A regional river office surveys silt, water quality and the state of the bed in its dam reservoirs. Divers can't work at the foot of the deeper dams, and samples lowered from a boat can't be matched to pictures. It needs a tethered underwater inspection vehicle that carries its own power, films the bed, measures the water, and brings back mud and water from the same place.

Two people launch it by a small deck crane. It must run ahead, turn on the spot, hold its place sideways and change depth. The tether carries data only and may be left off for free dives. If power or contact is lost, the vehicle must come up by itself in fresh water. Silt, driftwood and knocks against concrete are normal. The office's workshop, which has a lathe, a mill and a welding set, must be able to open and repair it.

The existing tether ends in a load-bearing four-pin plug with an M30x2 coupling nut. The crane has a one-tonne shackle with a 17 mm jaw.

| Item | Target or limit |
|---|---|
| Number built | 2 a year |
| Working depth | 400 m |
| Run time | 4 h |
| Survey speed | 2 knots |
| Length, tether unplugged | 3.0 m at most |
| Width | 950 mm at most |
| Mass in air | 320 kg at most |
| Bed camera | aims 40° above and below level |
| Mud sample | 0.25 litre, from 200 mm below the vehicle's lowest fixed point |
| Force to pull the sampler free | 200 N |
| Water sample | 0.4 litre |
| Tether pull | 1000 N, from astern or abeam |
| Build cost, without survey instruments | €90,000 each; special tooling €2,000 a year |

## Design

**What 400 m and four hours ask for**

At 400 m the water presses with 4 MPa, so every dry space has to be round. Four hours at a mean 650 W need 2.6 kWh. Three lithium modules of 48 V and 19 Ah hold 2.74 kWh, or 4.2 h.

At 2 knots (1.03 m/s), a frontal area of about 0.3 m² with a drag coefficient of 1 gives 160 N. That sets the surge thrust.

**One tube or two**

Putting batteries and electronics in one tube gives a single hull to seal. But the rack already fills a 2630 mm vehicle, and the 621 mm cell stack behind it would make 3251 mm, over the 3.0 m limit. It would also put 26 kg of cells high.

I therefore use two housings. A 250 mm tube on top holds the electronics, and a 210 mm battery housing lies 385 mm lower. Buoyancy above and weight below keep the vehicle upright without thrusters for pitch or roll. A flooded body 240 mm wide encloses the battery, most of the foam and most instruments.

The upper tube is 6061-T6 with a 10 mm wall. Hoop stress is 4 × 250 / (2 × 10) = 50 MPa, which the softened zone beside a weld can also bear. A long tube buckles at 2 × 69,000 / 0.89 × (10/240)³ = 11 MPa. The acrylic dome, 110 mm in radius and 18 mm thick, carries 4 × 110 / (2 × 18) = 12 MPa.

**Five thrusters, one drive**

Separate bow and stern side thrusters would turn the vehicle directly, but need a sixth drive. Instead, two surge thrusters stand 300 mm out from the centreline and turn it by unequal thrust. Two heave thrusters and one in a cross tunnel do the rest. The surge ducts reach 393 mm out and the guard rails 411 mm, so the width is 822 mm.

All five use the same motor, 4:1 reducer and housing, which serves the cost limit and leaves the workshop one drive to learn. At full thrust each surge propeller takes 1.4 N m at 1800 rpm, or 264 W, which leaves a 280 W motor little for losses. At 2 knots it needs only about 180 W. I estimate 104 N from each surge thruster, still to be measured.

A sealed shaft would be simpler than a magnetic coupling. But 4 MPa on an 8 mm shaft pushes it inward with 200 N, about twice the thrust, and the seal would run in silt. The coupling drives through a closed stainless can, with no moving seal. It is rated at 8.5 N m against a 2.8 N m peak, but rings this small may give less.

**Getting mud out of the bed**

A fixed corer would need the whole vehicle to push it in. I use a 316 arm that swings down 50° from a box under the bow and shuts a half-round scoop from below. The scoop holds ½π × 50² × 81 = 0.32 litre and reaches 259 mm below the skids.

A screw ram turns the arm. Dry inside, its 20 mm rod would feel 314 mm² × 4 MPa = 1.26 kN, nearly all that the ram can give. It is therefore filled with oil, and a compensator keeps the oil at the water's pressure. The motor's 1.5 N m on a 2 mm lead, at 30% efficiency, gives 1.4 kN. The arm's horn gives it a lever of 82 mm at both ends of travel and more between, so about 116 N m; I rate it at 110. The screw locks itself, so the arm holds without current.

A reversible pump fills and empties a 0.5 litre bottle in place.

**Looking up and down**

Tilting the camera inside the dome keeps its drive dry. A 0.2 N m gearmotor through 20:80 gears gives about 0.7 N m. The 0.33 kg camera, even 20 mm out of balance, needs 0.07 N m.

**Where the crane and the tether pull**

The bail is 16 mm round bar, which passes the shackle's 17 mm jaw, and stands on lugs welded to the tube. At rest the vehicle pulls with 2750 N. With the heavier drop weight, some 90 kg of trapped water and a snatch that doubles both, that becomes (306 + 90) × 9.81 × 2 = 7.8 kN, so I size the bar for the shackle's one tonne, 9.8 kN. Beside the crown it then takes about 56 N m and 8.4 kN: 56,000 / 402 + 8400 / 201 = 181 MPa, where 316 yields at about 205. A 14 mm bar would reach 263 MPa and bend. The lugs, their welds and the tube wall under them are sized only for the weight at rest. They have still to be worked out for 9.8 kN, and the whole chain for the safety factor of lifting gear.

The tether pulls on an aluminium socket at the back of the sail, welded to a 20 mm frame that runs down to the tube. The sail's plastic halves carry none of this. A 1000 N pull abeam, 60 mm behind the socket's face, bends the welded shoulder with 164 N m. On the frame's 20 mm alone that would give about 82 MPa, and welded 5052 is sure of only about 65 MPa. An 8 mm cheek welded to each side therefore makes the frame 36 mm wide there, as wide as the shoulder. The shoulder's weld fills a bevel 6 mm deep all round, a ring with a section modulus of 3676 mm³: 164,000 / 3676 = 45 MPa. Just ahead of the cheeks the frame takes 196 N m, which gives 60 MPa even if only the 50 mm of its height behind them bears it. Above the weld to the tube it is 60 MPa too.

**Made two at a time**

Moulds would use up the tooling budget, so each shape comes from stock or a file:

- Ribs, skins, wings and box are laser-cut 5052 sheet, bent or rolled where needed. Their bends must leave room for flanges and tools.
- Rings, caps and housings are turned from 6061. The hull's seal seats are cut after welding, which would distort them.
- Surge and heave ducts are turned from hollow ABS rod, so they are plain round bodies.
- The sail halves are routed from ABS plate, with every pocket open to one side.
- Propellers, bow cover and stern fairing are sintered in PA12, since their double-curved shapes can't be turned or bent from stock.
- The stern cover is spun from 5052 sheet over a plain turned former.

Motors, reducers, magnets, bearings, seals, cells, connectors and instruments are bought.

**Coming up without power**

PVC foam of 0.3 g/cm³ fills the free bays and is sealed with epoxy. A steel bar of 855 × 50 × 20 mm, 6.7 kg, hangs on two permanent magnets under the keel. Their release coils have cells of their own, so a dead main battery can't hold the weight on. Their controller also drops it when the supervisor's heartbeat stops for a minute or a timer runs out. A lost tether link doesn't stop the heartbeat yet, so it waits for the timer.

**Leads, assembly and service**

All wet leads to the main hull enter through the aft end cap, under a latched cover. Most turn down and run forward below the tube. The rack is fixed to that cap and mates at the nose with a drawer connector, so it comes out without opening the dome. This needs about 2.1 m of free floor astern.

Leads to the scoop and probe make a free half turn round the arm's pivot. The sail's cable lies in an open slot, so the stern cover slides off past it.

The frame is welded first, then the camera head and rack go in. Floats, battery, instruments and sail follow, then skins and covers. The wings come as units with their thrusters, and the sampler box is hung last. A heave thruster comes off by its clamp screw and plug; a surge thruster slides out aft, once its guard rail is off. The one in the tunnel comes out only once the sampler box, wings, skins, battery and nearby floats are off.

**Check against the brief**

- Number built: met; two a year need no dedicated moulds.
- Depth: to be tested. Each housing goes to 5 MPa empty.
- Run time: 4.2 h by nameplate; to be tested. Cold or aged cells lose more than the 5% to spare, so the modules must be larger or the mean load lower.
- Speed: 208 N estimated against 160 N without the tether; to be tested. Each metre of its 14 mm across the flow adds ½ × 1000 × 1.03² × 1.2 × 0.014 = 9 N, so the boat must carry all but some 5 m along.
- Length 2630 mm, width 822 mm: met.
- Mass: 280 kg, or 306 kg with the heavier drop weight and its foam; to be weighed, as only 14 kg are left.
- Camera: met, 45° each way.
- Samples matched to pictures: not met. With the vehicle on its skids, the camera aimed 45° down looks at the bed 1.15 m ahead of the scoop.
- Driftwood and knocks: not shown. Hoops and rails guard dome and surge ducts, but their strength isn't worked out, and the thrusters have no grilles.
- Mud: met for size and reach, 0.32 litre at 259 mm; how full the scoop comes up is to be tested.
- Pull-free force: to be tested. With 12 N m allowed for the arm's weight, 98 N m / 0.424 m = 230 N, with the vehicle standing on its skids, but that rests on the screw's assumed efficiency.
- Water: met, 0.5 litre.
- Tether pull: met by calculation, with at most 60 MPa abeam against 65; the plug fits; the welds are to be proof-pulled.
- Shackle: the 16 mm bail fits the 17 mm jaw. Its lugs aren't yet sized for the crane's snatch; bail and lugs are to be proof-loaded.
- Rising unaided: to be tested, and the tightest point. I book 280 kg for lifting, but estimate only 274 litres of displacement. The trimmed vehicle must weigh about 272 kg to rise by itself; the drop weight adds 5.8 kg of lift. If only contact is lost, the weight stays on until the timer runs out: not met yet. Not met with the scoop held in the bed at 400 m, where depth takes up to 1 kg of lift: 1 + 5.8 = 6.8 kg pulls with 67 N, not 200 N. The drop weight must give 22.4 kg, a tenth over 200 N, which with 24 litres more foam brings the mass to 306 kg.
- Cost: not costed; parts, hours and the spinning former must be priced against both limits before release. The shared drive, stock materials and absence of moulds serve it.

Three weak spots remain. Hovering, the hull can press the scoop down with only some 25 N; the scoop's resistance must be worked out to show whether that is enough even for soft silt. The magnetic coupling's torque must be measured on the first thruster. The ram's current limit must stay where it is, because a stall already loads its pins heavily.

Six changes aren't in the model below yet, and all hold up its release:

1. Find room for the heavier weight and its foam.
2. Size the lugs, their welds and the tube wall under them for 9.8 kN, and the whole lifting chain for its safety factor.
3. Put grilles on the thrusters, and size hoops and rails for a knock.
4. Add a camera that sees the scoop.
5. Let a lost tether link stop the heartbeat, except on free dives.
6. Fit larger battery modules or lower the mean load.

design.py (build123d, millimetres) builds the pieces and their assembly, and ends with product, the parts list, where each made piece names the folder of its shop programs. Its other words: bodies: what moves as one, the first standing still; joins: how the copies of a body hold; joints: a tree, each at 0 in the pose drawn; loops: pins that close a linkage; couples: gears, screws, belts and cables; cables: drawn only; order: each copy with the way it comes from, and how far; show: about six seconds of the product at work; digs: goes into the ground; yearly: how many are made in a year; spec: the ratings, loads, sizes and flows of such a product; drives: what moves each axis; tools: tool points with their payload; balances: it walks, flies, swims or balances. Part 1 of 6:

FILE: design.py
"""Environmental survey robot for reservoirs: 400 m, five thrusters, tilting bed camera, mud-sampling arm.

Hull sizes: x runs aft from the dome guard, y to starboard, z up from the axis of the pressure tube.
"""

import math
from functools import cache

from build123d import *


LENGTH = 2630
AXIS_HEIGHT = 795  # tube axis above the floor
PORT, STARBOARD = -1, 1
SIDES = (PORT, STARBOARD)

# Pressure hull
HULL_D, HULL_WALL = 250, 10  # the 4 MPa of 400 m give 50 MPa in the wall, and it buckles at 11 MPa
HULL_R = HULL_D / 2
NOSE_X, TUBE_X, TAIL_X, CAP_X = 150, 330, 2240, 2300
RING_SPIGOT_D, RING_SPIGOT = HULL_D - 2 * HULL_WALL - 0.6, 8
WELD_BEVEL = 8  # the V of each girth joint, which the weld fills flush
WELD_STOCK, CAP_LEAD_IN = 1, 3  # left on both seal seats until the hull is welded; the mouth is so much wider than its bore
DOME_R, DOME_WALL, DOME_FLANGE_D, DOME_FLANGE = 110, 18, 230, 10
RETAINER_H, DOME_BOLT_R, DOME_BOLTS = 18, 120, 8
NOSE_BORE, NOSE_SHELF_Z, NOSE_SHELF, NOSE_SHELF_BORE, RACK_BORE = 184, 65, 15, 130, 200
NOSE_RELIEF_D, NOSE_RELIEF_Z = 220, (122, 136)  # behind the seat of the rack's disc
CORD, GROOVE_W, GROOVE_DEPTH = 3.53, 4.8, 2.8  # ISO 3601 O-rings of the large housings
DOME_SEAL_D = 198
DOME_RING, CAP_RING, LID_RING = 196.44, 202.79, 177.39  # free bores of ISO 3601-1 sizes 265, 266 and 262, which are stretched into their grooves
CAP_BORE, CAP_SPIGOT, CAP_FLANGE, CAP_RIM, CAP_RECESS_D, CAP_RECESS = 214, 24, 16, 10, 190, 22
CAP_BOLT_R, CAP_BOLTS, CAP_SEALS = 116, 8, (-17, -8)
CAP_DOWEL_ANGLE, CAP_DOWEL_D, CAP_DOWEL_L, CAP_DOWEL_IN, CAP_JACK_ANGLE = 22.5, 5, 24, 10, 112.5
COVER_X, COVER_WALL = CAP_X + CAP_FLANGE, 2
COVER_SLOT_W, COVER_SLOT_L = 132, 146  # cable way
COVER_INLET_X, COVER_INLET_W = 2586, 16  # slot from the rim for the sail's cable, which stays behind as the cover is drawn off
COVER_FLOAT_X, COVER_FLOAT_SLOT = 2445, (30, 46)  # slot for that cable: width, and floor from the axis
LATCH_ANGLES, LATCH_SCREWS_X, KEEPER_X = (-27, 66, 114, 207), (2272, 2288), 2362
PURGE_X, NOSE_PORT_SEAT, NOSE_PORT_FACE = 305, 123, 22  # on the port side; dry gas goes in here, so that the dome doesn't fog
STOP_SWITCH_X, STOP_SOCKET = 175, (42, -36)  # to starboard, beside the camera; its socket on the camera plate
MAIN_SWITCH_X, MAIN_SWITCH_Z, MAIN_SWITCH_HOLE, FINGER_HOLE = 2435, -133, 12.5, 50  # sunk behind a hole in the starboard skin
SWITCH_PLATE_W, SWITCH_PLATE_T, SWITCH_PLATE_TOP_Z = 36, 4, -90
LEAD_PLUG_D, LEAD_PLUG_L, LEAD_THREAD, LEAD_NOSE, LEAD_GRIP = 10, 26, 8, 12, 9  # M8x1 plugs on leads, and the noses that they lock on
GUARD_D, GUARD_Y, GUARD_Z, GUARD_BEND = 12, 87, 111, 45
SOCKET_X, SOCKET_D, SOCKET_L, SOCKET_DEPTH, SOCKET_SCREW_Z = 152, 32, 72, 36, 18
LUGS_X, LUG_BASE, LUG_EYE_Z, LUG_T, LUG_GAP = (1272, 1525), 108, 172, 8, 20
BAIL_D, BAIL_X, BAIL_Z, BAIL_BEND, EYE_D = 16, 1338, 280, 28, 32  # the bar must pass the shackle's 17 mm jaw

# Lower body
BODY_HALF, SKIN_T = 120, 3
INNER_HALF = BODY_HALF - SKIN_T
SKIN_HOLE, BELLY_RELIEF = 7, 1  # play for the welded frame
FLANK_ROOM, STAY_SPACER_D, STAY_HOLE = 0.5, 12, 13  # saddles and stern rib stand so far inside each flank; the guard rail bears on a spacer through the skin
EDGE_BREAK = 0.3  # deburred by hand, on the cut edges of pieces too long for the tumbler
CREASE_Z, BELLY_Z = -81, -385  # top of the flank, centre of the belly's round
KEEL_Z = BELLY_Z - BODY_HALF
BOW_X, BOW_SEAM_X, MID_SEAM_X, STERN_X = 118, 300, 1447, 2480
BOW_TOP_Z, STRAKE_X, SEAM_GAP = -128, 226, 0.5
RAIL_W, RAIL_H = 20, 25
RAIL_Z = CREASE_Z - RAIL_H / 2
SKIN_SCREWS_X = [426 + 389 * k for k in range(6)]
BOW_SCREW_X, BOW_SCREWS_Z = 291, (-175, -352)
WINDOW_L, WINDOW_H, WINDOWS = 135, 52, ((927, -210), (740, -344))
VENT_D, VENTS = 8, ((470, -125), (1000, -130), (875, -275), (1065, -275))
RIB_T, BOW_RIB_T, BOW_RIB_X = 12, 20, 282
HANGERS_X, WING_RIBS_X, SADDLES_X = (380, 608), (1024, 1253), (1746, 2046)
RIBS_X = (*HANGERS_X, *WING_RIBS_X, MID_SEAM_X)
LANE_Z, LANE_PITCH, CABLE_WAY_W, CABLE_WAY_H = -149, 11, 136, 28
TIE_Y, TIE_Z = 84, -175  # tie rods of the floats
FLOAT_T, FLOAT_HORN_Z, FLOAT_SLEEVE_L, SAIL_FLOAT_T = 70.5, -312, 46.5, 10  # coated, the slabs leave 3.5 or more of each welded bay free
FLOAT_PAD_D, FLOAT_PAD_T = 30, 7  # a sponge washer on each tie rod takes up what is left
WINDOW_FLOAT_X, SHELF_FLOAT_X, SHELF_FLOAT_TOP_Z, SHELF_FLOAT_WAY_Z = 830.5, 870, -238, -300  # they leave the upper windows clear
SHELF_FLOAT_WAY, SONDE_FLOAT_Y, SONDE_FLOAT_Z = (80, 28), 58, (-160, -435)
SHELF_Z, SHELF_T, SHELF_W = -400, 5, 200
LAMP_Y, LAMP_Z, LAMP_D, LAMP_X = 68, -195, 56, 124
PORTS_Y, PORTS_Z, PORTS_D = 60, -338, 72
DRAIN_Y, DRAIN_Z, DRAIN_D = 58, -432, 22
BOW_UNIT_EARS = 36
JUNCTION_Z, JUNCTION_SIZE, JUNCTION_SCREW_Y = -267, (64, 170, 54), 30
SOUNDER_X, SOUNDER_D, LOG_X, LOG_D, SENSOR_EAR = 858, 60, 952, 116, 9
BOTTLE_X, BOTTLE_L, BOTTLE_NECK_D, BOTTLE_NECK, BOTTLE_CLAMPS_X = 622, 210, 40, 18, (665, 775)  # flushed, filled and emptied in place by its pump
PUMP_X, PUMP_Y, PUMP_SIZE, PUMP_H, VALVE_H, PUMP_SCREW = 775, 80, (36, 64), 52, 44, 20  # pump to starboard, valve to port, each with its spout at the lower window
CLAMPED_D, WAIST_D, CLAMP_SCREW_Y, CLAMP_T, CLAMP_GAP = 76, 70, 47, 20, 1.5  # sonde and water bottle
SONDE_X, SONDE_TOP_Z, SONDE_TIP_Z, SONDE_GUARD_D, SONDE_CLAMPS_Z = STERN_X - RIB_T - CLAMPED_D / 2, -250, -675, 66, (-300, -420)
FAIRING_SCREWS_Z, FAIRING_WEB, FAIRING_WEB_H, FAIRING_SLANT = (-212, -376), 8, 20, 33
TRIM_SIZE, TRIM_Z, TRIM_SCREW_Y, TRIM_STACKS = (150, 40, 5), -448, 62, (5, 3)  # plates under the bow cover and the fairing
ANODES, ANODE_T = ((880, 82), (880, -82), (700, 82), (700, -82)), 15
WEIGHT_X, WEIGHT_L, WEIGHT_W, WEIGHT_T, WEIGHT_PIN, WEIGHT_Z = 1455, 855, 50, 20, 8, KEEL_Z - 2

# Battery
BATTERY_X, BATTERY_L, BATTERY_D, BATTERY_WALL, BATTERY_SEAT = 1560, 654, 210, 13, 186
LID_FLANGE, LID_SPIGOT, LID_RECESS_D, LID_RECESS, LID_SEALS = 14, 22, 160, 16, (-16, -7)
LID_BOLT_R, LID_BOLTS, LID_PORTS, LID_BRACKET_HOLES = 99, 8, ((-33, 59), (33, 59)), ((-14, -62), (14, -62))
LID_EARS = 40  # for the release unit on the fore lid, and two anodes on the aft one
MODULE_D, MODULE_L, MODULES, MONITOR_L, PACK_ROD_R = 176, 185, 3, 50, 36
PACK_DISC_T, PACK_DISC_PLAY, PACK_NOTCH_R, PACK_NOTCH_D, PACK_WINDOW_R, PACK_WINDOW_D = 8, 0.8, 84, 20, 60, 24
LINK_R, LINK_D, LINK_ANGLES = 81, 10, (234, 306)  # where the two poles' links pass from module to module
LINER_T, LINER_FREE, STRAP_T, STRAP_W = 4.5, 5, 3, 30
CRADLE_R = BATTERY_D / 2 + LINER_T
STRAP_LEAN, STRAP_LEG, STRAP_EAR, STRAP_BEND, STRAP_WASHERS = 25, 17, 17, 3, 3  # each end leans in past the half round; so many washers pack its ear off the saddle
STRAP_SCREW_R = CRADLE_R + STRAP_T + STRAP_EAR / 2
TOOTH_W, TOOTH_R, TOOTH_SLOT_R, TOOTH_SLOTS = 30, 102, 100.5, (13, 18)  # a tooth on each saddle clocks the housing; the fore one holds it lengthwise too
MAGNET_D, MAGNET_OUT, BRACKET_T, BRACKET_Y = 48, 44, 4, -98
RELEASE_D, RELEASE_L = 60, 70
MAGNETS_X = (BATTERY_X - LID_FLANGE - MAGNET_OUT, BATTERY_X + BATTERY_L + LID_FLANGE + MAGNET_OUT)

# Sail
SAIL_FOOT_Z, SAIL_TOP_Z, SAIL_HALF, SAIL_WALL, SAIL_RIM, SAIL_ROUND = 125.5, 368, 28, 6, 14, 20
SAIL_OUTLINE = ((1618, SAIL_FOOT_Z), (2440, SAIL_FOOT_Z), (2520, SAIL_TOP_Z), (1742, SAIL_TOP_Z))
SAIL_CORNER, SAIL_BOSS_D, SAIL_SEAT_D, SAIL_SEAT = 22, 26, 13, 2
SAIL_SCREWS = ((1859, 142), (2129, 142))
SAIL_TOP_SCREWS = ((1778, 314), (2404, 270))
SAIL_FRAME_T, SAIL_FRAME_TOP_Z, SAIL_FRAME_END_X, SAIL_WINDOW_Z = 20, 348, 2420, 160
SAIL_WELD_END_X, SAIL_GUSSET_X = 2290, (2200, 2340)  # the gusset rises at 45 degrees to the tether socket
SAIL_OUTLET_Z, STEM_D, STEM_L = 166, 16, 20
SPLICE_X, SPLICE_SIZE, SPLICE_PORT = 2110, (150, 42, 35), 65  # the tether's port lies so far aft of its middle
ANTENNAS_X = {"Transponder": 1870, "GPS antenna": 2005, "Strobe": 2168, "Whip antenna": 2216, "Radio mast": 2252}
MAST_L, MAST_RAKE, WHIP_L = 715, 7, 840
TETHER_Z, TETHER_NOSE_X, TETHER_X, TETHER_BOSS_D = 312, 2452, 2524, 60
TETHER_NECK_D, TETHER_PILOT_D, TETHER_PILOT, TETHER_BORE = 36, 14, 10, 11  # the bore passes the plug on the receptacle's lead
TETHER_CHEEK, TETHER_CHEEK_Z, TETHER_BEVEL = (32, 50, 8), 315, 6  # the weld fills the shoulder's bevel flush
BALL_D, BALL_X, BALL_Z, BALL_TILT = 92, 2697, -350, 45
LINE_D, LINE_X, LINE_BENDS = 6, TETHER_X + 22, ((2551, 236), (2635, 94), (2647, -38), (2627, -215))
LINE_SLEEVE_D, LINE_SLEEVE_L = 13, 34  # on each side of the ball
LINE_KNOT = BALL_D / 2 + LINE_SLEEVE_L + LINE_D + 0.5  # from the middle of the ball

# Wings and thrusters
WING_T, WING_Z, WING_BEND, WING_X, WING_FLANGE_END_X, WING_FLANGE_Z = 10, -172, 15, 1005, 1266, -244
WING_SCREWS_Z = (-214, -232)
WING_SCREWS_X, WING_TAB_X, WING_KNEE_Y = (*WING_RIBS_X, MID_SEAM_X), (1422, 1500), 205  # a second flange on the rib behind the tunnel carries the surge thruster
SURGE_X, SURGE_Y, SURGE_Z = 1426, 300, WING_Z - WING_T / 2
HEAVE_X, HEAVE_Y, HEAVE_Z = 1200, 218, -100
JET_D, SPOKE_W = 124, 12  # the wing is open under each heave duct but for three spokes, a seventh of the jet
TUNNEL_X, TUNNEL_Z, TUNNEL_BORE, TUNNEL_D, TUNNEL_SCREW_Y, SWAY_Y = 1350, -285, 160, 182, 60, -30
TUNNEL_CABLE_Y, SURGE_PLUG_L = 100, 38
CLAMP_D, CLAMP_BORE, POD_X, POD_L, POD_RIM, COLLAR_L, SLIT = 72, 50.1, 1304, 92, 4, 16, 2
PINCH_R, PINCH_SEAT, PINCH_POCKET, POD_PINCHES, COLLAR_SCREW_R, COLLAR_SCREW_ANGLES = 30.5, 7, 10, (26, 66), 30.5, (230, 310)
GROMMET_X, GROMMET_Z, GROMMET_D = 1290, -192, 32
RAIL_D, RAIL_BEND, FOOT_T, FOOT_L, FOOT_W, FOOT_SCREW = 14, 35, 8, 56, 30, 26
GUARD_RAIL_Z = WING_Z + FOOT_T + RAIL_D / 2
GUARD_RAIL = ((1092, 176), (1245, 404), (1610, 404), (SADDLES_X[0] - FOOT_SCREW, 250), (SADDLES_X[0] - FOOT_SCREW, BODY_HALF + FOOT_T))
SURGE_BORE, SURGE_INLET_D, SURGE_EXIT_D, SURGE_DUCT_Z = 136, 186, 162, (-22, 98)
EXIT_RING_D, EXIT_RING_Z, EXIT_SCREW_Z, EXIT_VENT_D = 148, (82, 160), 90, 24
HEAVE_BORE, HEAVE_INLET_D, HEAVE_EXIT_D, HEAVE_DUCT_Z = 116, 144, 130, (-12, 71)
TIP_GAP, BLADES, PROP_PITCH = 1.5, 4, 110

# Thruster drive, along its axis from the housing's flange face
MOTOR_CASE_D, MOTOR_CASE_Z, FLANGE_D, FLANGE_T, FLANGE_BOLT_R = 50, -115, 68, 12, 29.5
STATOR_D, STATOR_Z, ROTOR_Z = 42, (-90, -46), (-86, -50)
REDUCER_D, REDUCER_Z, REDUCER_BOLT_R, REDUCER_RATIO, BULKHEAD_Z = 36, (-34, -8), 14, 4, -42
MOTOR_BEARINGS_Z, MOTOR_SHAFT_END, SUN_L, SUN_FLAT = (-101, -39), -22, 8, 2
END_CAP_Z, END_CAP_PORT_R, END_CAP_SEAL_Z, END_CAP_SCREW_Z = -118, 12.5, -99.5, -110.5
END_CAP_MOUTH, END_CAP_BORE, END_CAP_STEP_Z = 45, 43, -105.5  # the mouth is wider than the O-ring, which so passes the screws' holes untouched
END_CAP_ANGLES = (70, 180, 290)  # uneven, so that the cap goes in one way only
LEAD_POCKET, LEAD_POCKET_Z, MOTOR_PLUG, WAVE_GAP = (16, 36), -104, (7, 16, 10), 0.8
MOTOR_PORT_L = 9  # the thread of a thruster's connector
SMALL_CORD, SMALL_GROOVE_W, SMALL_GROOVE = 2, 2.7, 1.5
CAN_D, CAN_BORE, CAN_FLANGE, CAN_END_Z, CAN_SEAL_Z = 30, 27, 4, 45, -3.8
MAGNETS_Z, ROTOR_HUB_Z, ROTOR_SCREW_Z = (10, 40), -4, 3
HUB_D, HUB_BORE, HUB_Z, HUB_BEARINGS_Z, HUB_SCREW_Z, STUB_END_Z = 42, 37, (6, 60), (47, 52), 52, 57
PROP_HUB_D, PROP_Z, BLADE_Z = 48, (17, 82), 34
HUB_END_PLAY = 0.35  # between the bearings and the propeller's lip, so that the propeller always seats on the hub
SPIDER_T, SPIDER_ARM, SPIDER_PLAY = 10, 8, 0.3
SPIDER_Z = CAN_FLANGE + SPIDER_T / 2

# Camera head
TILT_X, TILT_RANGE = 135, 45
CAMERA_PLATE_D, CAMERA_PLATE_T, CAMERA_BOLT_R = 180, 6, 75
CAMERA_PLATE_X = NOSE_X + NOSE_SHELF_Z - CAMERA_PLATE_T
CHEEK_Y, CHEEK_T, CHEEK_W, CHEEK_SCREW = 42, 8, 44, 14
CRADLE_HALF, CRADLE_WALL, CRADLE_L, CAMERA_SIZE, CAMERA_SCREW_X = 35, 7, 40, 50, 10
GEAR_MODULE, WHEEL_TEETH, PINION_TEETH, WHEEL_T, WHEEL_SCREW = 1, 80, 20, 5, 14
GEAR_CENTRES = GEAR_MODULE * (WHEEL_TEETH + PINION_TEETH) / 2
TILT_MOTOR_SCREW, POT_SCREW, TILT_STOP_R, TILT_STOP_SEAT = 8, 16, 16, 4.05
POT_L, POT_FLAT = 9, 3.2
DRAWER_Z, DRAWER_SIZE, DRAWER_EARS, DRAWER_EAR_T = 44, (20, 44), 28, 4  # the connector that the rack slides into

# Electronics rack
TRAY_X, TRAY_END_X, TRAY_HALF, TRAY_Z, TRAY_T, TRAY_H = 266, 2274, 78, -57, 3, 45
RACK_DISC_T, RACK_FOOT, RACK_FOOT_SCREWS = 15, (45, 100, 20), (38, 18)  # foot: length, width, height; screws: along, from below
BOARD_T, BOARD_SIZE, BOARD_HOLES, STANDOFF = 1.6, (96, 130), (86, 120), 8
PLUG_H, HEADER_H = 15, 7
DRIVERS_X, SUPERVISOR_X = [2090 - 104 * k for k in range(5)], 1570
MOTOR_TERMINAL, SUPPLY_TERMINAL, SIGNAL_HEADER, HALL_HEADER = (-8, 55), (-22, -55), (18, -55), (26, 55)  # from the middle of a driver board
DRIVER_HEADERS = [(40, 44 - 22 * k) for k in range(5)]  # from the middle of the supervisor board
SUPERVISOR_PLUGS = {"supply": (-26, -56), "coil": (-6, -56), "release": (12, -56), "stop": (-40, -42), "tilt motor": (-40, -22), "computer": (-40, 0), "tilt angle": (-40, 22),
                    "leak": (-40, 42), "bow": (0, 56)}
RACK_UNITS = {  # middle, length, width, height
    "Contactor": (2195, 60, 90, 62),
    "Converter 24 V": (1440, 120, 110, 45),
    "Converter 12 V": (1325, 70, 110, 35),
    "Converter 5 V": (1240, 70, 110, 35),
    "Computer": (1090, 170, 125, 105),
    "Video recorder": (890, 180, 135, 85),
    "Sonar processor": (690, 160, 125, 95),
    "Radio and GPS receiver": (520, 130, 120, 70),
    "Attitude sensor": (385, 90, 90, 80),
}
UNIT_SCREW_Y, LEAK_PROBES_X, LEAK_PROBE_L = 32, (442, 2151), 40
RUNNER_X, RUNNER_END_X, RUNNER_Y, RUNNER_W, RUNNER_H = 345, 2270, 66, 8, 20  # their outer edges ride 0.7 inside the tail ring's bore
RUNNER_SCREWS_X, RUNNER_HOLE = [392 + 600 * k for k in range(4)], 4.8  # ISO 273 coarse, for a row of that length
CONNECTOR_ROWS, CONNECTOR_L, CAP_FITTINGS = (60, 25, -10), 40, ((-78, -12), (78, -12))
LANES = ["port surge", "port heave", "battery", "bow", "sounder", "sonde", "microscope", "log", "starboard heave", "starboard surge", "sway"]
CAP_PORTS = {name: (LANE_PITCH * (k - 5), CONNECTOR_ROWS[k % 3]) for k, name in enumerate(LANES)} | {"sail": (0, 84)}
LARGE_PORTS = ("bow", "sail")  # M16x1.5; the others are M12x1.5

# Sampler box
BOX_X, BOX_END_X, BOX_TOP_Z, BOX_H, BOX_HALF, BOX_T = 150, 812, KEEL_Z - 2, 270, 128, 4
BOX_BOTTOM_Z, BOX_INNER = BOX_TOP_Z - BOX_H, BOX_HALF - BOX_T
BOX_CUT = (175, 160)
HANGER_Z, HANGER_SEAT_Y, HANGER_W, HANGER_T, HANGER_SCREW_Z, HANGER_SCREW_PITCH = -424, 104, 26, 4, -520, 22
HATCH_X, HATCH_Z, HATCH_TILT, HATCH_L, HATCH_H, HATCH_T = 492, -577, 14, 200, 147, 3
BAR_W, BAR_T, HATCH_SCREW, CLINCH_HOLE = 28, 8, 120, 6.4
SKID_X, SKID_L, SKID_H, SKID_T, SKID_OUT, SKID_SCREWS_X, SKID_SCREW_Z = 396, 237, 50, 20, 18, (408, 621), -761
BOX_ROW_Z, BOX_ROW_X, BOX_LOW_SCREW = -558, (190, 602, 791), (407, -717)  # the screw heads on each side
CLIP_DROP, CLIP_BORE, CLIP_T, BOX_ANODE = 14, 10, 1, (24, 10)  # the middle one holds a cable clip, the others an anode each

# Mud arm
PIVOT_X, PIVOT_Z, SHAFT_D, ARM_SWING = 720, -645, 20, 50
ARM_Y, ARM_T, SCOOP_AT, HORN_AT = 45, 5, (-420, -55), (38, 82)
ARM_TUBES = (0.2, 0.6)
ARM_CLIP_AT = (SCOOP_AT[0] / 2, SCOOP_AT[1] / 2)  # a clip on each plate holds the leads of scoop and probe
PROBE_ANGLE = 90 - ARM_SWING  # below level when stowed, so that it is upright when the arm is out
SCOOP_R, SCOOP_T, SCOOP_HALF, SCOOP_CHEEK_T, HOOD_R, SCOOP_SHAFT_D, SCOOP_FLAT, SCOOP_EARS = 52, 2, 40.5, 4, 55, 12, 4.5, 30
SCOOP_PIN_L, SCOOP_PIN_HEAD, SCOOP_LAND, SCOOP_EAR_T = 7.8, 2, 0.4, 7
HOOD_SKIRT, WIPER_T = 10, 1.5  # the hood laps over the shut scoop's lips, and presses a felt strip on each
PROBE_Y, PROBE_STROKE, PROBE_EARS, PROBE_CASE, PROBE_HEAD, PROBE_PITCH = 67, 60, (88, 21), (50, 180), (8, 44), 14
PROBE_HEAD_SIZE, PROBE_BORE_Z, AMPLIFIER_L = (60, 20), 16.5, 38
RAM_L, RAM_D, RAM_BORE, RAM_STROKE, RAM_LEAD, ROD_D = 395, 48, 40, 2 * HORN_AT[0], 2, 20
RAM_X, RAM_Z = PIVOT_X + HORN_AT[0] - RAM_L, PIVOT_Z + HORN_AT[1]
RAM_TAIL_D, RAM_PORT_Z, RAM_PORT_SEAT, RAM_BLOCK_Z, RAM_SPIGOT, RAM_BOLT_R = 30, 30, 20.5, (128, 172), 18, 14
RAM_SEALS_Z, RAM_SCREWS_Z, RAM_BEARINGS_Z, RAM_NUT_Z = (132.5, 167.5), (140, 160), (154, 161), (253, 263, 277)
RAM_MOUTH, RAM_STEPS_Z = 42, (136.5, 163.5)  # the mouths are wider than the O-rings, which so pass the screws' holes untouched
RAM_PORTS, BEARING_NUT_H = (90, 270), 5  # for the cable and the compensator
RAM_PORT_FACE, RAM_FLOOR_Z, RAM_FLOOR_CHAMFER = 21, 38, 5  # the chamfer leaves metal under the ports' spot faces
RAM_GLAND_Z, ROD_SEALS_Z, SCRAPER_Z = (265, 297), (271, 279), (289, 293)
RAM_SHAFT_D, RAM_SHAFT_L, RAM_COUPLING_D, RAM_COUPLING_Z, RAM_COUPLING_SCREW_Z = 6, 17, 16, (119, 147), 128.5
TANG_D, TANG_T, TANG_L = 6.5, 4, 8  # on the lead screw's tail
ROD_END_Z, ROD_NECK_D, ROD_NECK, ROD_CONE, ROD_FLATS = 384, 17, 6, 4, 15  # the seals pass the neck untouched, and ride up a cone of 20 degrees
ROD_EYE_D, ROD_EYE_END, ROD_STUD_D, ROD_STUD_L, ROD_STUD_RELIEF = 24, 14, 10, 12, (7.7, 3)

# ISO metric threads and screw heads
PITCH = {3: 0.5, 4: 0.7, 5: 0.8, 6: 1, 8: 1.25, 10: 1.5, 12: 1.75, 20: 2.5}
CLEARANCE = {3: 3.4, 4: 4.5, 5: 5.5, 6: 6.6, 8: 9, 12: 13}
CAP_HEAD = {3: (5.5, 2.5), 4: (7, 3), 5: (8.5, 4), 6: (10, 5), 8: (13, 6), 12: (18, 10)}
BUTTON_HEAD = {3: (5.7, 1.65, 2), 4: (7.6, 2.2, 2.5), 5: (9.5, 2.75, 3), 6: (10.5, 3.3, 4), 8: (14, 4.4, 5)}
LOCK_NUT = {4: (7, 3.2, 5), 5: (8, 4.7, 6.2), 6: (10, 5.2, 7), 8: (13, 6.8, 9.2), 12: (18, 10.8, 14.4)}
WASHER_T = 1.6
BEARINGS = {685: (5, 11, 5, 6.9), 688: (8, 16, 5, 10.6), 6800: (10, 19, 5, 12.9), 708: (8, 22, 7, 12.5)}

LOW = (Align.CENTER, Align.CENTER, Align.MIN)
HIGH = (Align.CENTER, Align.CENTER, Align.MAX)


# ---------------------------------------------------------------- places and features


def facing(origin, z_dir, x_dir=None):
    return Location(Plane(origin, x_dir=x_dir, z_dir=z_dir))


def aft(x, y=0, z=0):
    """In the hull, with the piece's z pointing aft and its y up."""
    return facing((x, y, z + AXIS_HEIGHT), (1, 0, 0), (0, 1, 0))


def fore(x, y=0, z=0):
    return facing((x, y, z + AXIS_HEIGHT), (-1, 0, 0), (0, -1, 0))


def beam(side, x, y, z):
    """In the hull, y out on that side, with the piece's z pointing outboard and its y up."""
    return facing((x, side * y, z + AXIS_HEIGHT), (0, side, 0), (-side, 0, 0))


def up(x, y=0, z=0):
    return Pos(x, y, z + AXIS_HEIGHT)


def down(x, y=0, z=0):
    return up(x, y, z) * Rot(180, 0, 0)


def lift(z):
    return Pos(0, 0, z)


def under(x=0, y=0, z=0):
    """A seat that faces -z."""
    return Pos(x, y, z) * Rot(180, 0, 0)


def polar(radius, angle):
    return radius * math.cos(math.radians(angle)), radius * math.sin(math.radians(angle))


def spaced(count, start=0):
    return [start + 360 / count * k for k in range(count)]


def bolt_circle(radius, count, z=0, start=0, seat=Pos):
    return [seat(*polar(radius, angle), z) for angle in spaced(count, start)]


def radial(radius, z, angles):
    """Seats on a cylinder that face outward, with their x along its axis."""
    return [facing((*polar(radius, angle), z), (*polar(1, angle), 0), (0, 0, 1)) for angle in angles]


def outline(*corners, plane=Plane.XY):
    """A polygon of (x, y) corners; a third number chamfers that corner, or rounds it if negative."""
    points = [corner[:2] for corner in corners]
    if sum(a[0] * b[1] - b[0] * a[1] for a, b in zip(points, points[1:] + points[:1])) < 0:
        points.reverse()
    with BuildSketch(plane) as sketch:
        Polygon(*points, align=None)
        for x, y, edge in (corner for corner in corners if len(corner) > 2):
            vertex = sketch.vertices().sort_by_distance((x, y, 0))[0]
            if edge > 0:
                chamfer(vertex, edge)
            else:
                fillet(vertex, -edge)
    return sketch.sketch


def section(*corners):
    """Half the section of a round piece, from (diameter, z) corners."""
    return outline(*[(d / 2, *rest) for d, *rest in corners], plane=Plane.XZ)


def groove(land, root, z, width, way=1):
    """The corners of a groove about z, for a section that runs that way along z."""
    first, last = z - way * width / 2, z + way * width / 2
    return (land, first), (root, first), (root, last), (land, last)


@cache
def turned(*corners):
    with BuildPart() as part:
        revolve(section(*corners), Axis.Z)
    return part.part


def sleeve(outside, bore, z0, z1):
    return turned((bore, z0), (outside, z0), (outside, z1), (bore, z1))


def drill(d, depth, above=2):
    """A hole down from each of the current locations."""
    add(turned((0, above), (d, above), (d, -depth), (0, -depth)), mode=Mode.SUBTRACT)


def tap(d, depth, pitch=None, core=None):
    """A blind thread, with its core hole three pitches deeper."""
    pitch = pitch or PITCH[d]
    core = core or depth + 3 * pitch
    add(turned((0, 2), (d, 2), (d, -depth), (d - pitch, -depth), (d - pitch, -core), (0, -core)), mode=Mode.SUBTRACT)


def countersink(d, depth):
    """A clearance hole for an ISO 10642 screw, whose head then lies flush."""
    rim, hole = 2.24 * d, CLEARANCE[d]
    add(turned((0, 1), (rim + 2, 1), (hole, (hole - rim) / 2), (hole, -depth), (0, -depth)), mode=Mode.SUBTRACT)


def bent_rod(d, radius, *corners):
    """Round bar in the XY plane, bent at one radius."""
    with BuildPart() as part:
        with BuildLine() as path:
            FilletPolyline(*corners, radius=radius)
        with BuildSketch(Plane((*corners[0], 0), z_dir=Vector(corners[1]) - Vector(corners[0]))):
            Circle(d / 2)
        sweep(path=path.line)
    return part.part


def u_shape(half, centre, top, plane=Plane.XY):
    """A half-round about (0, centre) with straight flanks up to top."""
    with BuildSketch(plane) as sketch:
        with BuildLine():
            if top > centre:
                Polyline((-half, centre), (-half, top), (half, top), (half, centre))
            else:
                Line((-half, centre), (half, centre))
            ThreePointArc((half, centre), (0, centre - half), (-half, centre))
        make_face()
    return sketch.sketch


def u_sheet(half, thickness, centre, top, plane=Plane.XY):
    """The section of a sheet that is rolled to that shape."""
    with BuildSketch(plane) as sketch:
        add(u_shape(half, centre, top))
        add(u_shape(half - thickness, centre, top), mode=Mode.SUBTRACT)
    return sketch.sketch


def cut_edges(part):
    """Those of a flat or bent sheet, round its outline and its openings, on both sides; not those of small screw holes."""
    faces = part.faces().sort_by(SortBy.AREA)
    sides = [face for face in faces if face.area > faces[-1].area / 2]
    for side in sides:
        sides += [face for edge in side.edges() for face in faces if face not in sides and edge in face.edges() and face.normal_at(edge @ 0.5).dot(side.normal_at(edge @ 0.5)) > 0.99]
    edges = [edge for side in sides for edge in side.edges()]
    return [edge for edge in edges if edges.count(edge) == 1 and not (edge.is_closed and round(2 * edge.radius) <= SKIN_HOLE)]


def deburred(blank):
    with BuildPart() as part:
        add(blank)
        chamfer(cut_edges(part), EDGE_BREAK)
    return part.part


def spur_gear(teeth, backlash=0.1):
    """Involute teeth at 20 degrees, the first on +x."""
    pitch_r = GEAR_MODULE * teeth / 2
    base, root, tip = pitch_r * math.cos(math.radians(20)), pitch_r - 1.25 * GEAR_MODULE, pitch_r + GEAR_MODULE

    def involute(r):
        angle = math.acos(min(base / r, 1))
        return math.degrees(math.tan(angle) - angle)

    def half_tooth(r):
        return 90 / teeth - math.degrees(backlash / 2 / pitch_r) + involute(pitch_r) - involute(r)

    corners = [[(*polar(r, angle + flank * half_tooth(r)), 0) for r in (root, pitch_r, tip)[::-flank]] for angle in spaced(teeth) for flank in (-1, 1)]
    flanks = [Edge.make_three_point_arc(*points) for points in corners]
    lands = [Edge.make_line(a[-1], b[0]) for a, b in zip(corners, corners[1:] + corners[:1])]
    return Face(Wire([edge for pair in zip(flanks, lands) for edge in pair]))


# ---------------------------------------------------------------- pressure hull

DOME_SEATS = bolt_circle(DOME_BOLT_R, DOME_BOLTS, RETAINER_H, 22.5)
CAP_SEATS = bolt_circle(CAP_BOLT_R, CAP_BOLTS, CAP_FLANGE + CAP_RIM)
CAP_FLOOR = CAP_RECESS - CAP_SPIGOT
SMALL_PORTS = {name: port for name, port in CAP_PORTS.items() if name not in LARGE_PORTS}
COVER_CENTRE = LENGTH - HULL_R - COVER_X
CAP_DOWEL = polar(CAP_BOLT_R, CAP_DOWEL_ANGLE)


def bullet(radius, centre):
    """Half the section of a cylinder from z = 0 with a half-ball about z = centre."""
    with BuildSketch(Plane.XZ) as sketch:
        with BuildLine():
            Polyline((0, centre + radius), (0, 0), (radius, 0), (radius, centre))
            CenterArc((0, centre), radius, 0, 90)
        make_face()
    return sketch.sketch


@cache
def make_dome():
    with BuildPart() as part:
        revolve(bullet(DOME_R, DOME_FLANGE), Axis.Z)
        revolve(section((0, 0), (DOME_FLANGE_D, 0, 0.5), (DOME_FLANGE_D, DOME_FLANGE, 0.5), (0, DOME_FLANGE)), Axis.Z)
        revolve(bullet(DOME_R - DOME_WALL, DOME_FLANGE), Axis.Z, mode=Mode.SUBTRACT)
    return part.part


@cache
def make_dome_retainer():
    seat, bore = DOME_FLANGE_D + 0.4, 2 * DOME_R + 1
    with BuildPart() as part:
        revolve(section((seat, 0, 0.5), (HULL_D, 0, 0.5), (HULL_D, RETAINER_H, 0.5), (bore, RETAINER_H, 1), (bore, DOME_FLANGE, 0.8), (seat, DOME_FLANGE)), Axis.Z)
        with Locations(*DOME_SEATS):
            drill(CLEARANCE[5], RETAINER_H)
    return part.part


def nose_ring_blank(stock=0):
    """With that stock on the dome's seat, which is cut after welding."""
    length, shelf_end = TUBE_X - NOSE_X, NOSE_SHELF_Z + NOSE_SHELF
    end = length + RING_SPIGOT
    return turned((NOSE_BORE, -stock, 1 + stock), (HULL_D, -stock, 0.5 + stock), (HULL_D, length, WELD_BEVEL), (RING_SPIGOT_D, length), (RING_SPIGOT_D, end, 1), (NOSE_RELIEF_D, end, 3),
                  (NOSE_RELIEF_D, NOSE_RELIEF_Z[1]), (RACK_BORE, NOSE_RELIEF_Z[0]), (RACK_BORE, shelf_end), (NOSE_SHELF_BORE, shelf_end, 1), (NOSE_SHELF_BORE, NOSE_SHELF_Z, 1), (NOSE_BORE, NOSE_SHELF_Z))


@cache
def make_nose_ring():
    with BuildPart() as part:
        add(nose_ring_blank())
        add(sleeve(DOME_SEAL_D + 2 * GROOVE_W, DOME_SEAL_D, 0, GROOVE_DEPTH), mode=Mode.SUBTRACT)
        with Locations(*bolt_circle(DOME_BOLT_R, DOME_BOLTS, 0, 22.5, under)):
            tap(5, 14)
        with Locations(*bolt_circle(CAMERA_BOLT_R, 4, NOSE_SHELF_Z, 45, under)):
            drill(5, NOSE_SHELF)
        with Locations(*radial(NOSE_PORT_SEAT, PURGE_X - NOSE_X, [180]), *radial(NOSE_PORT_SEAT, STOP_SWITCH_X - NOSE_X, [0])):
            drill(NOSE_PORT_FACE, 0, above=4)
            tap(12, 15, 1.5, core=NOSE_PORT_SEAT - NOSE_BORE / 2 + 1)
    return part.part


@cache
def make_hull_tube():
    with BuildPart() as part:
        with BuildSketch():
            Circle(HULL_R)
            Circle(HULL_R - HULL_WALL, mode=Mode.SUBTRACT)
        extrude(amount=TAIL_X - TUBE_X)
        chamfer(part.edges().filter_by(GeomType.CIRCLE), EDGE_BREAK)
    return part.part


def tail_ring_blank(stock=0):
    """With that stock on the face and in the bore, which are cut after welding."""
    length, bore = CAP_X - TAIL_X + stock, CAP_BORE - 2 * stock
    lead_in = [(bore, length)] if stock else [(bore + CAP_LEAD_IN, length), (bore, length - CAP_LEAD_IN * math.cos(math.radians(30)))]
    return turned((bore, -RING_SPIGOT, 2 + stock), (RING_SPIGOT_D, -RING_SPIGOT, 1), (RING_SPIGOT_D, 0), (HULL_D, 0, WELD_BEVEL), (HULL_D, length, 0.5 + stock), *lead_in)


@cache
def make_tail_ring():
    length = CAP_X - TAIL_X
    with BuildPart() as part:
        add(tail_ring_blank())
        with Locations(*bolt_circle(CAP_BOLT_R, CAP_BOLTS, length)):
            tap(6, 16)
        with Locations((*CAP_DOWEL, length)):
            drill(CAP_DOWEL_D, CAP_DOWEL_IN)
        with Locations(*[seat for x in LATCH_SCREWS_X for seat in radial(HULL_R, x - TAIL_X, LATCH_ANGLES)]):
            tap(4, 9)
    return part.part


def plug_section(bore, play, length, seals, recess_d, recess):
    """The inner half of an end cap: recess, spigot and two O-ring grooves, up to the flange at z = 0."""
    land, root = bore - play, bore - 2 * GROOVE_DEPTH
    return ((0, recess - length), (recess_d, recess - length), (recess_d, -length, 1), (land, -length, 1),
            *groove(land, root, seals[0], GROOVE_W), *groove(land, root, seals[1], GROOVE_W), (land, 0))


@cache
def make_end_cap():
    """Its spigot is H8/d8. A dowel clocks it before the rack's connector meets; two of its own screws jack it out."""
    rim, top = HULL_D - 2 * COVER_WALL - 0.8, CAP_FLANGE + CAP_RIM
    with BuildPart() as part:
        revolve(section(*plug_section(CAP_BORE, 0.2, CAP_SPIGOT, CAP_SEALS, CAP_RECESS_D, CAP_RECESS),
                        (HULL_D, 0, 0.5), (HULL_D, CAP_FLANGE, 0.5), (rim, CAP_FLANGE), (rim, top, 1), (0, top)), Axis.Z)
        with Locations(*CAP_SEATS):
            drill(CLEARANCE[6], top)
        with Locations(*bolt_circle(CAP_BOLT_R, 2, top, CAP_JACK_ANGLE)):
            drill(6, top)
        with Locations((*CAP_DOWEL, top)):
            drill(CAP_DOWEL_D + 0.3, top)
        with Locations(*[Pos(*port, top) for port in (*SMALL_PORTS.values(), *CAP_FITTINGS)]):
            tap(12, 16, 1.5, core=top - CAP_FLOOR)  # bulkhead connectors, M12x1.5
        with Locations(*[Pos(*CAP_PORTS[name], top) for name in LARGE_PORTS]):
            tap(16, 18, 1.5, core=top - CAP_FLOOR)  # bulkhead connectors, M16x1.5
        with Locations(*[under(side * RACK_FOOT_SCREWS[0], TRAY_Z + RACK_FOOT[2] / 2, CAP_FLOOR) for side in SIDES]):
            tap(6, 12)
    return part.part


def cover_inlet(more=0):
    """The slot for the sail's cable, with its edges moved out by so much."""
    with BuildSketch(Plane.XZ) as sketch:
        SlotOverall(2 * (COVER_INLET_X - COVER_X + more), COVER_INLET_W + 2 * more, rotation=90)
    return sketch.sketch


@cache
def make_stern_cover():
    with BuildPart() as part:
        revolve(bullet(HULL_R, COVER_CENTRE), Axis.Z)
        revolve(bullet(HULL_R - COVER_WALL, COVER_CENTRE), Axis.Z, mode=Mode.SUBTRACT)
        with BuildSketch(Plane.XZ):
            RectangleRounded(COVER_SLOT_W, 2 * COVER_SLOT_L, 15)
        extrude(amount=HULL_R + 1, mode=Mode.SUBTRACT)
        with Locations(*radial(HULL_R, KEEPER_X - COVER_X, LATCH_ANGLES)):
            drill(CLEARANCE[4], 2 * COVER_WALL)
        extrude(cover_inlet(), HULL_R + 1, dir=(0, 1, 0), mode=Mode.SUBTRACT)
    return part.part


def cover_float_blank():
    with BuildPart() as part:
        revolve(bullet(HULL_R - COVER_WALL - 0.1, COVER_X + COVER_CENTRE - COVER_FLOAT_X), Axis.Z)
    return part.part


@cache
def make_cover_float():
    width, floor = COVER_FLOAT_SLOT
    with BuildPart() as part:
        add(cover_float_blank())
        with Locations((0, floor, 0)):
            Box(width, HULL_R, HULL_D, align=(Align.CENTER, Align.MIN, Align.MIN), mode=Mode.SUBTRACT)
    return part.part


GUARD_HOOP = [(SOCKET_X + SOCKET_DEPTH, GUARD_Z), (GUARD_D / 2, GUARD_Z), (GUARD_D / 2, -GUARD_Z), (SOCKET_X + SOCKET_DEPTH, -GUARD_Z)]


@cache
def make_guard_hoop():
    return bent_rod(GUARD_D, GUARD_BEND, *GUARD_HOOP)


@cache
def make_guard_socket():
    bore = GUARD_D + 0.5
    with BuildPart() as part:
        revolve(section((bore, 0, 1), (SOCKET_D, 0, 2), (SOCKET_D, SOCKET_L - 26), (8, SOCKET_L), (0, SOCKET_L), (0, SOCKET_DEPTH), (bore, SOCKET_DEPTH)), Axis.Z)
        with Locations(*radial(SOCKET_D / 2, SOCKET_SCREW_Z, [0])):
            drill(6, SOCKET_D / 2 - 3)
    return part.part


@cache
def make_lifting_lug():
    """Stands on the tube, with its eye at the origin."""
    foot = math.sqrt(HULL_R**2 - (LUG_GAP / 2) ** 2) + 0.1 - LUG_EYE_Z
    with BuildPart() as part:
        extrude(outline((-LUG_BASE / 2, foot), (LUG_BASE / 2, foot), (LUG_BASE / 2, foot + 4), (0, 40, -26), (-LUG_BASE / 2, foot + 4)), LUG_T)
        Hole(CLEARANCE[12] / 2)
    return part.part


def bail_path():
    """From the rim of one eye, over the crown, to the rim of the other."""
    crown = Vector(BAIL_X, BAIL_Z)
    first, last = [eye + (crown - eye).normalized() * EYE_D / 2 for eye in (Vector(x, LUG_EYE_Z) for x in LUGS_X)]
    return [((point - crown).X, (point - crown).Y) for point in (first, crown, last)]


@cache
def make_bail():
    return bent_rod(BAIL_D, BAIL_BEND, *bail_path())


@cache
def make_bail_eye():
    half, bore = LUG_GAP / 2 - 0.3, 12.5
    with BuildPart() as part:
        revolve(section((bore, -half, 0.5), (EYE_D, -half, 1), (EYE_D, half, 1), (bore, half, 0.5)), Axis.Z)
    return part.part


# ---------------------------------------------------------------- frame


def edge_seats(*heights, y=INNER_HALF, thickness=RIB_T):
    """Seats in both upright edges of a rib."""
    return [facing((side * y, z, thickness / 2), (side, 0, 0)) for z in heights for side in SIDES]


def rib_face(tube_gap=0.2, room=0):
    """A rib's blank about the tube's axis: it lies under the rails, against the tube, and passes the tie rods."""
    with BuildSketch() as sketch:
        add(u_shape(INNER_HALF - room, BELLY_Z + BELLY_RELIEF, CREASE_Z - RAIL_H))
        with Locations((0, CREASE_Z - RAIL_H)):
            Rectangle(2 * (INNER_HALF - RAIL_W) - 0.4, 28)
        Circle(HULL_R + tube_gap, mode=Mode.SUBTRACT)
        with Locations((-TIE_Y, TIE_Z), (TIE_Y, TIE_Z)):
            Circle(CLEARANCE[8] / 2, mode=Mode.SUBTRACT)
    return sketch.sketch


def rib_windows():
    with BuildSketch() as sketch:
        with Locations((0, LANE_Z)):
            RectangleRounded(CABLE_WAY_W, CABLE_WAY_H, 8)
        with Locations((0, -220)):
            RectangleRounded(130, 70, 15)
    return sketch.sketch


@cache
def make_rib():
    with BuildPart() as part:
        with BuildSketch():
            add(rib_face())
            add(rib_windows(), mode=Mode.SUBTRACT)
            with Locations((0, BELLY_Z)):
                Circle(70, mode=Mode.SUBTRACT)
            with Locations(*[(side * (HANGER_SEAT_Y + 10), HANGER_Z - 5) for side in SIDES]):
                Rectangle(20, 32, mode=Mode.SUBTRACT)
        extrude(amount=RIB_T)
        with Locations(*[(side * TUNNEL_SCREW_Y, TUNNEL_Z, RIB_T) for side in SIDES]):
            countersink(6, RIB_T)
        with Locations(*edge_seats(*WING_SCREWS_Z)):
            tap(6, 16)
        with Locations(*edge_seats(HANGER_Z, y=HANGER_SEAT_Y)):
            tap(6, 18)
    return part.part


BOW_UNITS = [(side * y, z) for y, z in ((LAMP_Y, LAMP_Z), (PORTS_Y, PORTS_Z)) for side in SIDES]


@cache
def make_bow_rib():
    with BuildPart() as part:
        with BuildSketch():
            add(rib_face())
            with Locations(*BOW_UNITS):
                Circle(8, mode=Mode.SUBTRACT)
            with Locations((0, -190)):
                RectangleRounded(76, 90, 15, mode=Mode.SUBTRACT)
            with Locations((0, -435)):
                RectangleRounded(110, 60, 25, mode=Mode.SUBTRACT)
        extrude(amount=BOW_RIB_T)
        with Locations(*[(y, z + way * BOW_UNIT_EARS, BOW_RIB_T) for y, z in BOW_UNITS for way in (-1, 1)]):
            drill(5, BOW_RIB_T)
        with Locations(*[(side * JUNCTION_SCREW_Y, JUNCTION_Z, BOW_RIB_T) for side in SIDES]):
            drill(CLEARANCE[6], BOW_RIB_T)
        with Locations(*[(side * TRIM_SCREW_Y, TRIM_Z, BOW_RIB_T) for side in SIDES]):
            drill(6, BOW_RIB_T)
        with Locations(*edge_seats(*BOW_SCREWS_Z, thickness=2 * (BOW_SCREW_X - BOW_RIB_X))):
            tap(6, 15)
    return part.part


def by_strap(side, radius, along):
    """About the battery's axis: so far out from it, and so far along the leg of the strap on that side."""
    a, b = polar(radius, STRAP_LEAN), polar(along, STRAP_LEAN + 90)
    return side * (a[0] + b[0]), a[1] + b[1]


def strap_seats(along):
    """Seats that face down both legs of a strap, in line with its screws."""
    return [facing((*by_strap(side, STRAP_SCREW_R, along), 0), (*by_strap(side, 0, -1), 0)) for side in SIDES]

@cache
def make_saddle():
    """Its two horns end square to the strap's legs, so that the screws pull along them."""
    horn = STRAP_LEG + STRAP_WASHERS * WASHER_T
    with BuildPart() as part:
        with BuildSketch() as sketch:
            add(rib_face(room=FLANK_ROOM))
            add(rib_windows(), mode=Mode.SUBTRACT)
            with Locations((0, BELLY_Z)):
                Circle(CRADLE_R, mode=Mode.SUBTRACT)
            corners = [by_strap(side, radius, along) for side in SIDES for radius, along in ((CRADLE_R / 2, horn), (BATTERY_D, horn), (BATTERY_D, -2 * BATTERY_D))[::side]]
            add(outline(*[(y, z + BELLY_Z) for y, z in corners]), mode=Mode.SUBTRACT)
            with Locations((0, BELLY_Z + TOOTH_R)):
                Rectangle(TOOTH_W, CRADLE_R + 1 - TOOTH_R, align=(Align.CENTER, Align.MIN))
            fillet(sketch.vertices().group_by(Axis.Y)[0], 2)
        extrude(amount=RIB_T)
        with Locations(*[Pos(0, BELLY_Z, RIB_T / 2) * seat for seat in strap_seats(horn)]):
            tap(6, 19)
        with Locations(*edge_seats(GUARD_RAIL_Z, y=INNER_HALF - FLANK_ROOM)):
            tap(6, 15)
    return part.part


@cache
def make_stern_rib():
    with BuildPart() as part:
        with BuildSketch():
            add(rib_face(tube_gap=2, room=FLANK_ROOM))
            with Locations((0, -258)):
                RectangleRounded(150, 60, 15, mode=Mode.SUBTRACT)
            with Locations((0, -462)):
                RectangleRounded(70, 36, 15, mode=Mode.SUBTRACT)
        extrude(amount=RIB_T)
        with Locations(*[(side * CLAMP_SCREW_Y, z, RIB_T) for z in SONDE_CLAMPS_Z for side in SIDES]):
            drill(CLEARANCE[6], RIB_T)
        with Locations(*[(0, z, RIB_T) for z in FAIRING_SCREWS_Z]):
            drill(8, RIB_T)
        with Locations(*[(side * TRIM_SCREW_Y, TRIM_Z, RIB_T) for side in SIDES]):
            drill(6, RIB_T)
    return part.part


@cache
def make_trim_weight():
    with BuildPart() as part:
        Box(*TRIM_SIZE, align=LOW)
        with Locations(*[(side * TRIM_SCREW_Y, 0, TRIM_SIZE[2]) for side in SIDES]):
            drill(CLEARANCE[6], TRIM_SIZE[2])
    return part.part


@cache
def make_rail():
    with BuildPart() as part:
        Box(STERN_X - STRAKE_X, RAIL_H, RAIL_W, align=(Align.MIN, Align.CENTER, Align.CENTER))
        with Locations(*[(x - STRAKE_X, 0, RAIL_W / 2) for x in SKIN_SCREWS_X]):
            drill(6, RAIL_W)
    return part.part


@cache
def make_switch_plate():
    """From the main switch's axis; it hangs on the inner face of the starboard rail, so that the skin carries nothing."""
    with BuildPart() as part:
        with BuildSketch():
            add(u_shape(SWITCH_PLATE_W / 2, 0, SWITCH_PLATE_TOP_Z - MAIN_SWITCH_Z))
            Circle(MAIN_SWITCH_HOLE / 2, mode=Mode.SUBTRACT)
        extrude(amount=SWITCH_PLATE_T, dir=(0, 0, 1))
    return part.part


SHELF_X, SHELF_END_X = HANGERS_X[1] + RIB_T / 2, WING_RIBS_X[0] - RIB_T / 2
SENSOR_SEATS = [(x, side * (d / 2 + SENSOR_EAR)) for x, d in ((SOUNDER_X, SOUNDER_D), (LOG_X, LOG_D)) for side in SIDES]
PUMP_SEATS = [(PUMP_X + way * PUMP_SCREW, side * PUMP_Y) for side in SIDES for way in (-1, 1)]


@cache
def make_shelf():
    with BuildPart() as part:
        with BuildSketch():
            Rectangle(SHELF_END_X - SHELF_X, SHELF_W, align=(Align.MIN, Align.CENTER))
            with Locations((SOUNDER_X - SHELF_X, 0), (LOG_X - SHELF_X, 0)):
                Circle(15, mode=Mode.SUBTRACT)
            with Locations(*[(x - SHELF_X, side * CLAMP_SCREW_Y) for x in BOTTLE_CLAMPS_X for side in SIDES]):
                Circle(CLEARANCE[6] / 2, mode=Mode.SUBTRACT)
            with Locations(*[(x - SHELF_X, y) for x, y in PUMP_SEATS]):
                Circle(CLEARANCE[5] / 2, mode=Mode.SUBTRACT)
        extrude(amount=SHELF_T)
        with Locations(*[(x - SHELF_X, y, SHELF_T) for x, y in (*SENSOR_SEATS, *ANODES)]):
            drill(5, SHELF_T)
    return part.part


@cache
def make_instrument_clamp():
    """Bridges a waist of the sonde or the water bottle; its legs stop short of the plate, so that the screws squeeze."""
    half, gap = CLAMP_SCREW_Y + 9, CLAMP_GAP
    with BuildPart() as part:
        with BuildSketch():
            add(outline((-half, gap), (half, gap), (half, CLAMPED_D + 10, -30), (-half, CLAMPED_D + 10, -30)))
            with Locations((0, CLAMPED_D / 2)):
                Circle(WAIST_D / 2, mode=Mode.SUBTRACT)
            Rectangle(WAIST_D, CLAMPED_D, mode=Mode.SUBTRACT)
        extrude(amount=CLAMP_T)
        with Locations(*[facing((side * CLAMP_SCREW_Y, gap, CLAMP_T / 2), (0, -1, 0)) for side in SIDES]):
            tap(6, 22)
    return part.part


def float_face():
    """The section of a buoyancy slab: 0.5 inside the skin, with the cable way and the holes of the tie rods."""
    with BuildSketch() as sketch:
        add(u_shape(INNER_HALF - 0.5, BELLY_Z + BELLY_RELIEF, CREASE_Z - RAIL_H - 0.5))
        with Locations((0, LANE_Z + 40)):
            RectangleRounded(CABLE_WAY_W, 100, 12, mode=Mode.SUBTRACT)
        with Locations((-TIE_Y, TIE_Z), (TIE_Y, TIE_Z)):
            Circle(8.5 / 2, mode=Mode.SUBTRACT)
    return sketch.sketch


@cache
def make_full_float():
    with BuildPart() as part:
        extrude(float_face(), FLOAT_T, dir=(0, 0, 1))
    return part.part


@cache
def make_top_float():
    with BuildPart() as part:
        with BuildSketch():
            add(float_face())
            with Locations((0, BELLY_Z)):
                Circle(BATTERY_D / 2 + LINER_FREE + 0.5, mode=Mode.SUBTRACT)
            with Locations((0, FLOAT_HORN_Z - 100)):
                Rectangle(2 * BODY_HALF, 200, mode=Mode.SUBTRACT)
        extrude(amount=FLOAT_T, dir=(0, 0, 1))
    return part.part


@cache
def make_window_float():
    """A top float whose aft face is cut back from the top of the upper windows down, where the shelf float stands."""
    x, z = WINDOWS[0]
    with BuildPart() as part:
        add(make_top_float())
        with Locations((0, z + WINDOW_H / 2, x - WINDOW_L / 2 - WINDOW_FLOAT_X)):
            Box(2 * BODY_HALF, 2 * BODY_HALF, FLOAT_T, align=(Align.CENTER, Align.MAX, Align.MIN), mode=Mode.SUBTRACT)
    return part.part


@cache
def make_shelf_float():
    with BuildPart() as part:
        with BuildSketch():
            add(u_shape(INNER_HALF - 0.5, BELLY_Z + BELLY_RELIEF, SHELF_FLOAT_TOP_Z))
            with Locations((0, SHELF_Z - BODY_HALF / 2)):
                Rectangle(2 * BODY_HALF, BODY_HALF, mode=Mode.SUBTRACT)
            with Locations((0, SHELF_FLOAT_WAY_Z)):
                RectangleRounded(*SHELF_FLOAT_WAY, 10, mode=Mode.SUBTRACT)
        extrude(amount=FLOAT_T)
    return part.part


@cache
def make_keel_float():
    with BuildPart() as part:
        extrude(u_shape(INNER_HALF - 0.5, BELLY_Z + BELLY_RELIEF, TUNNEL_Z - TUNNEL_D / 2 - 1), FLOAT_T, dir=(0, 0, 1))
    return part.part
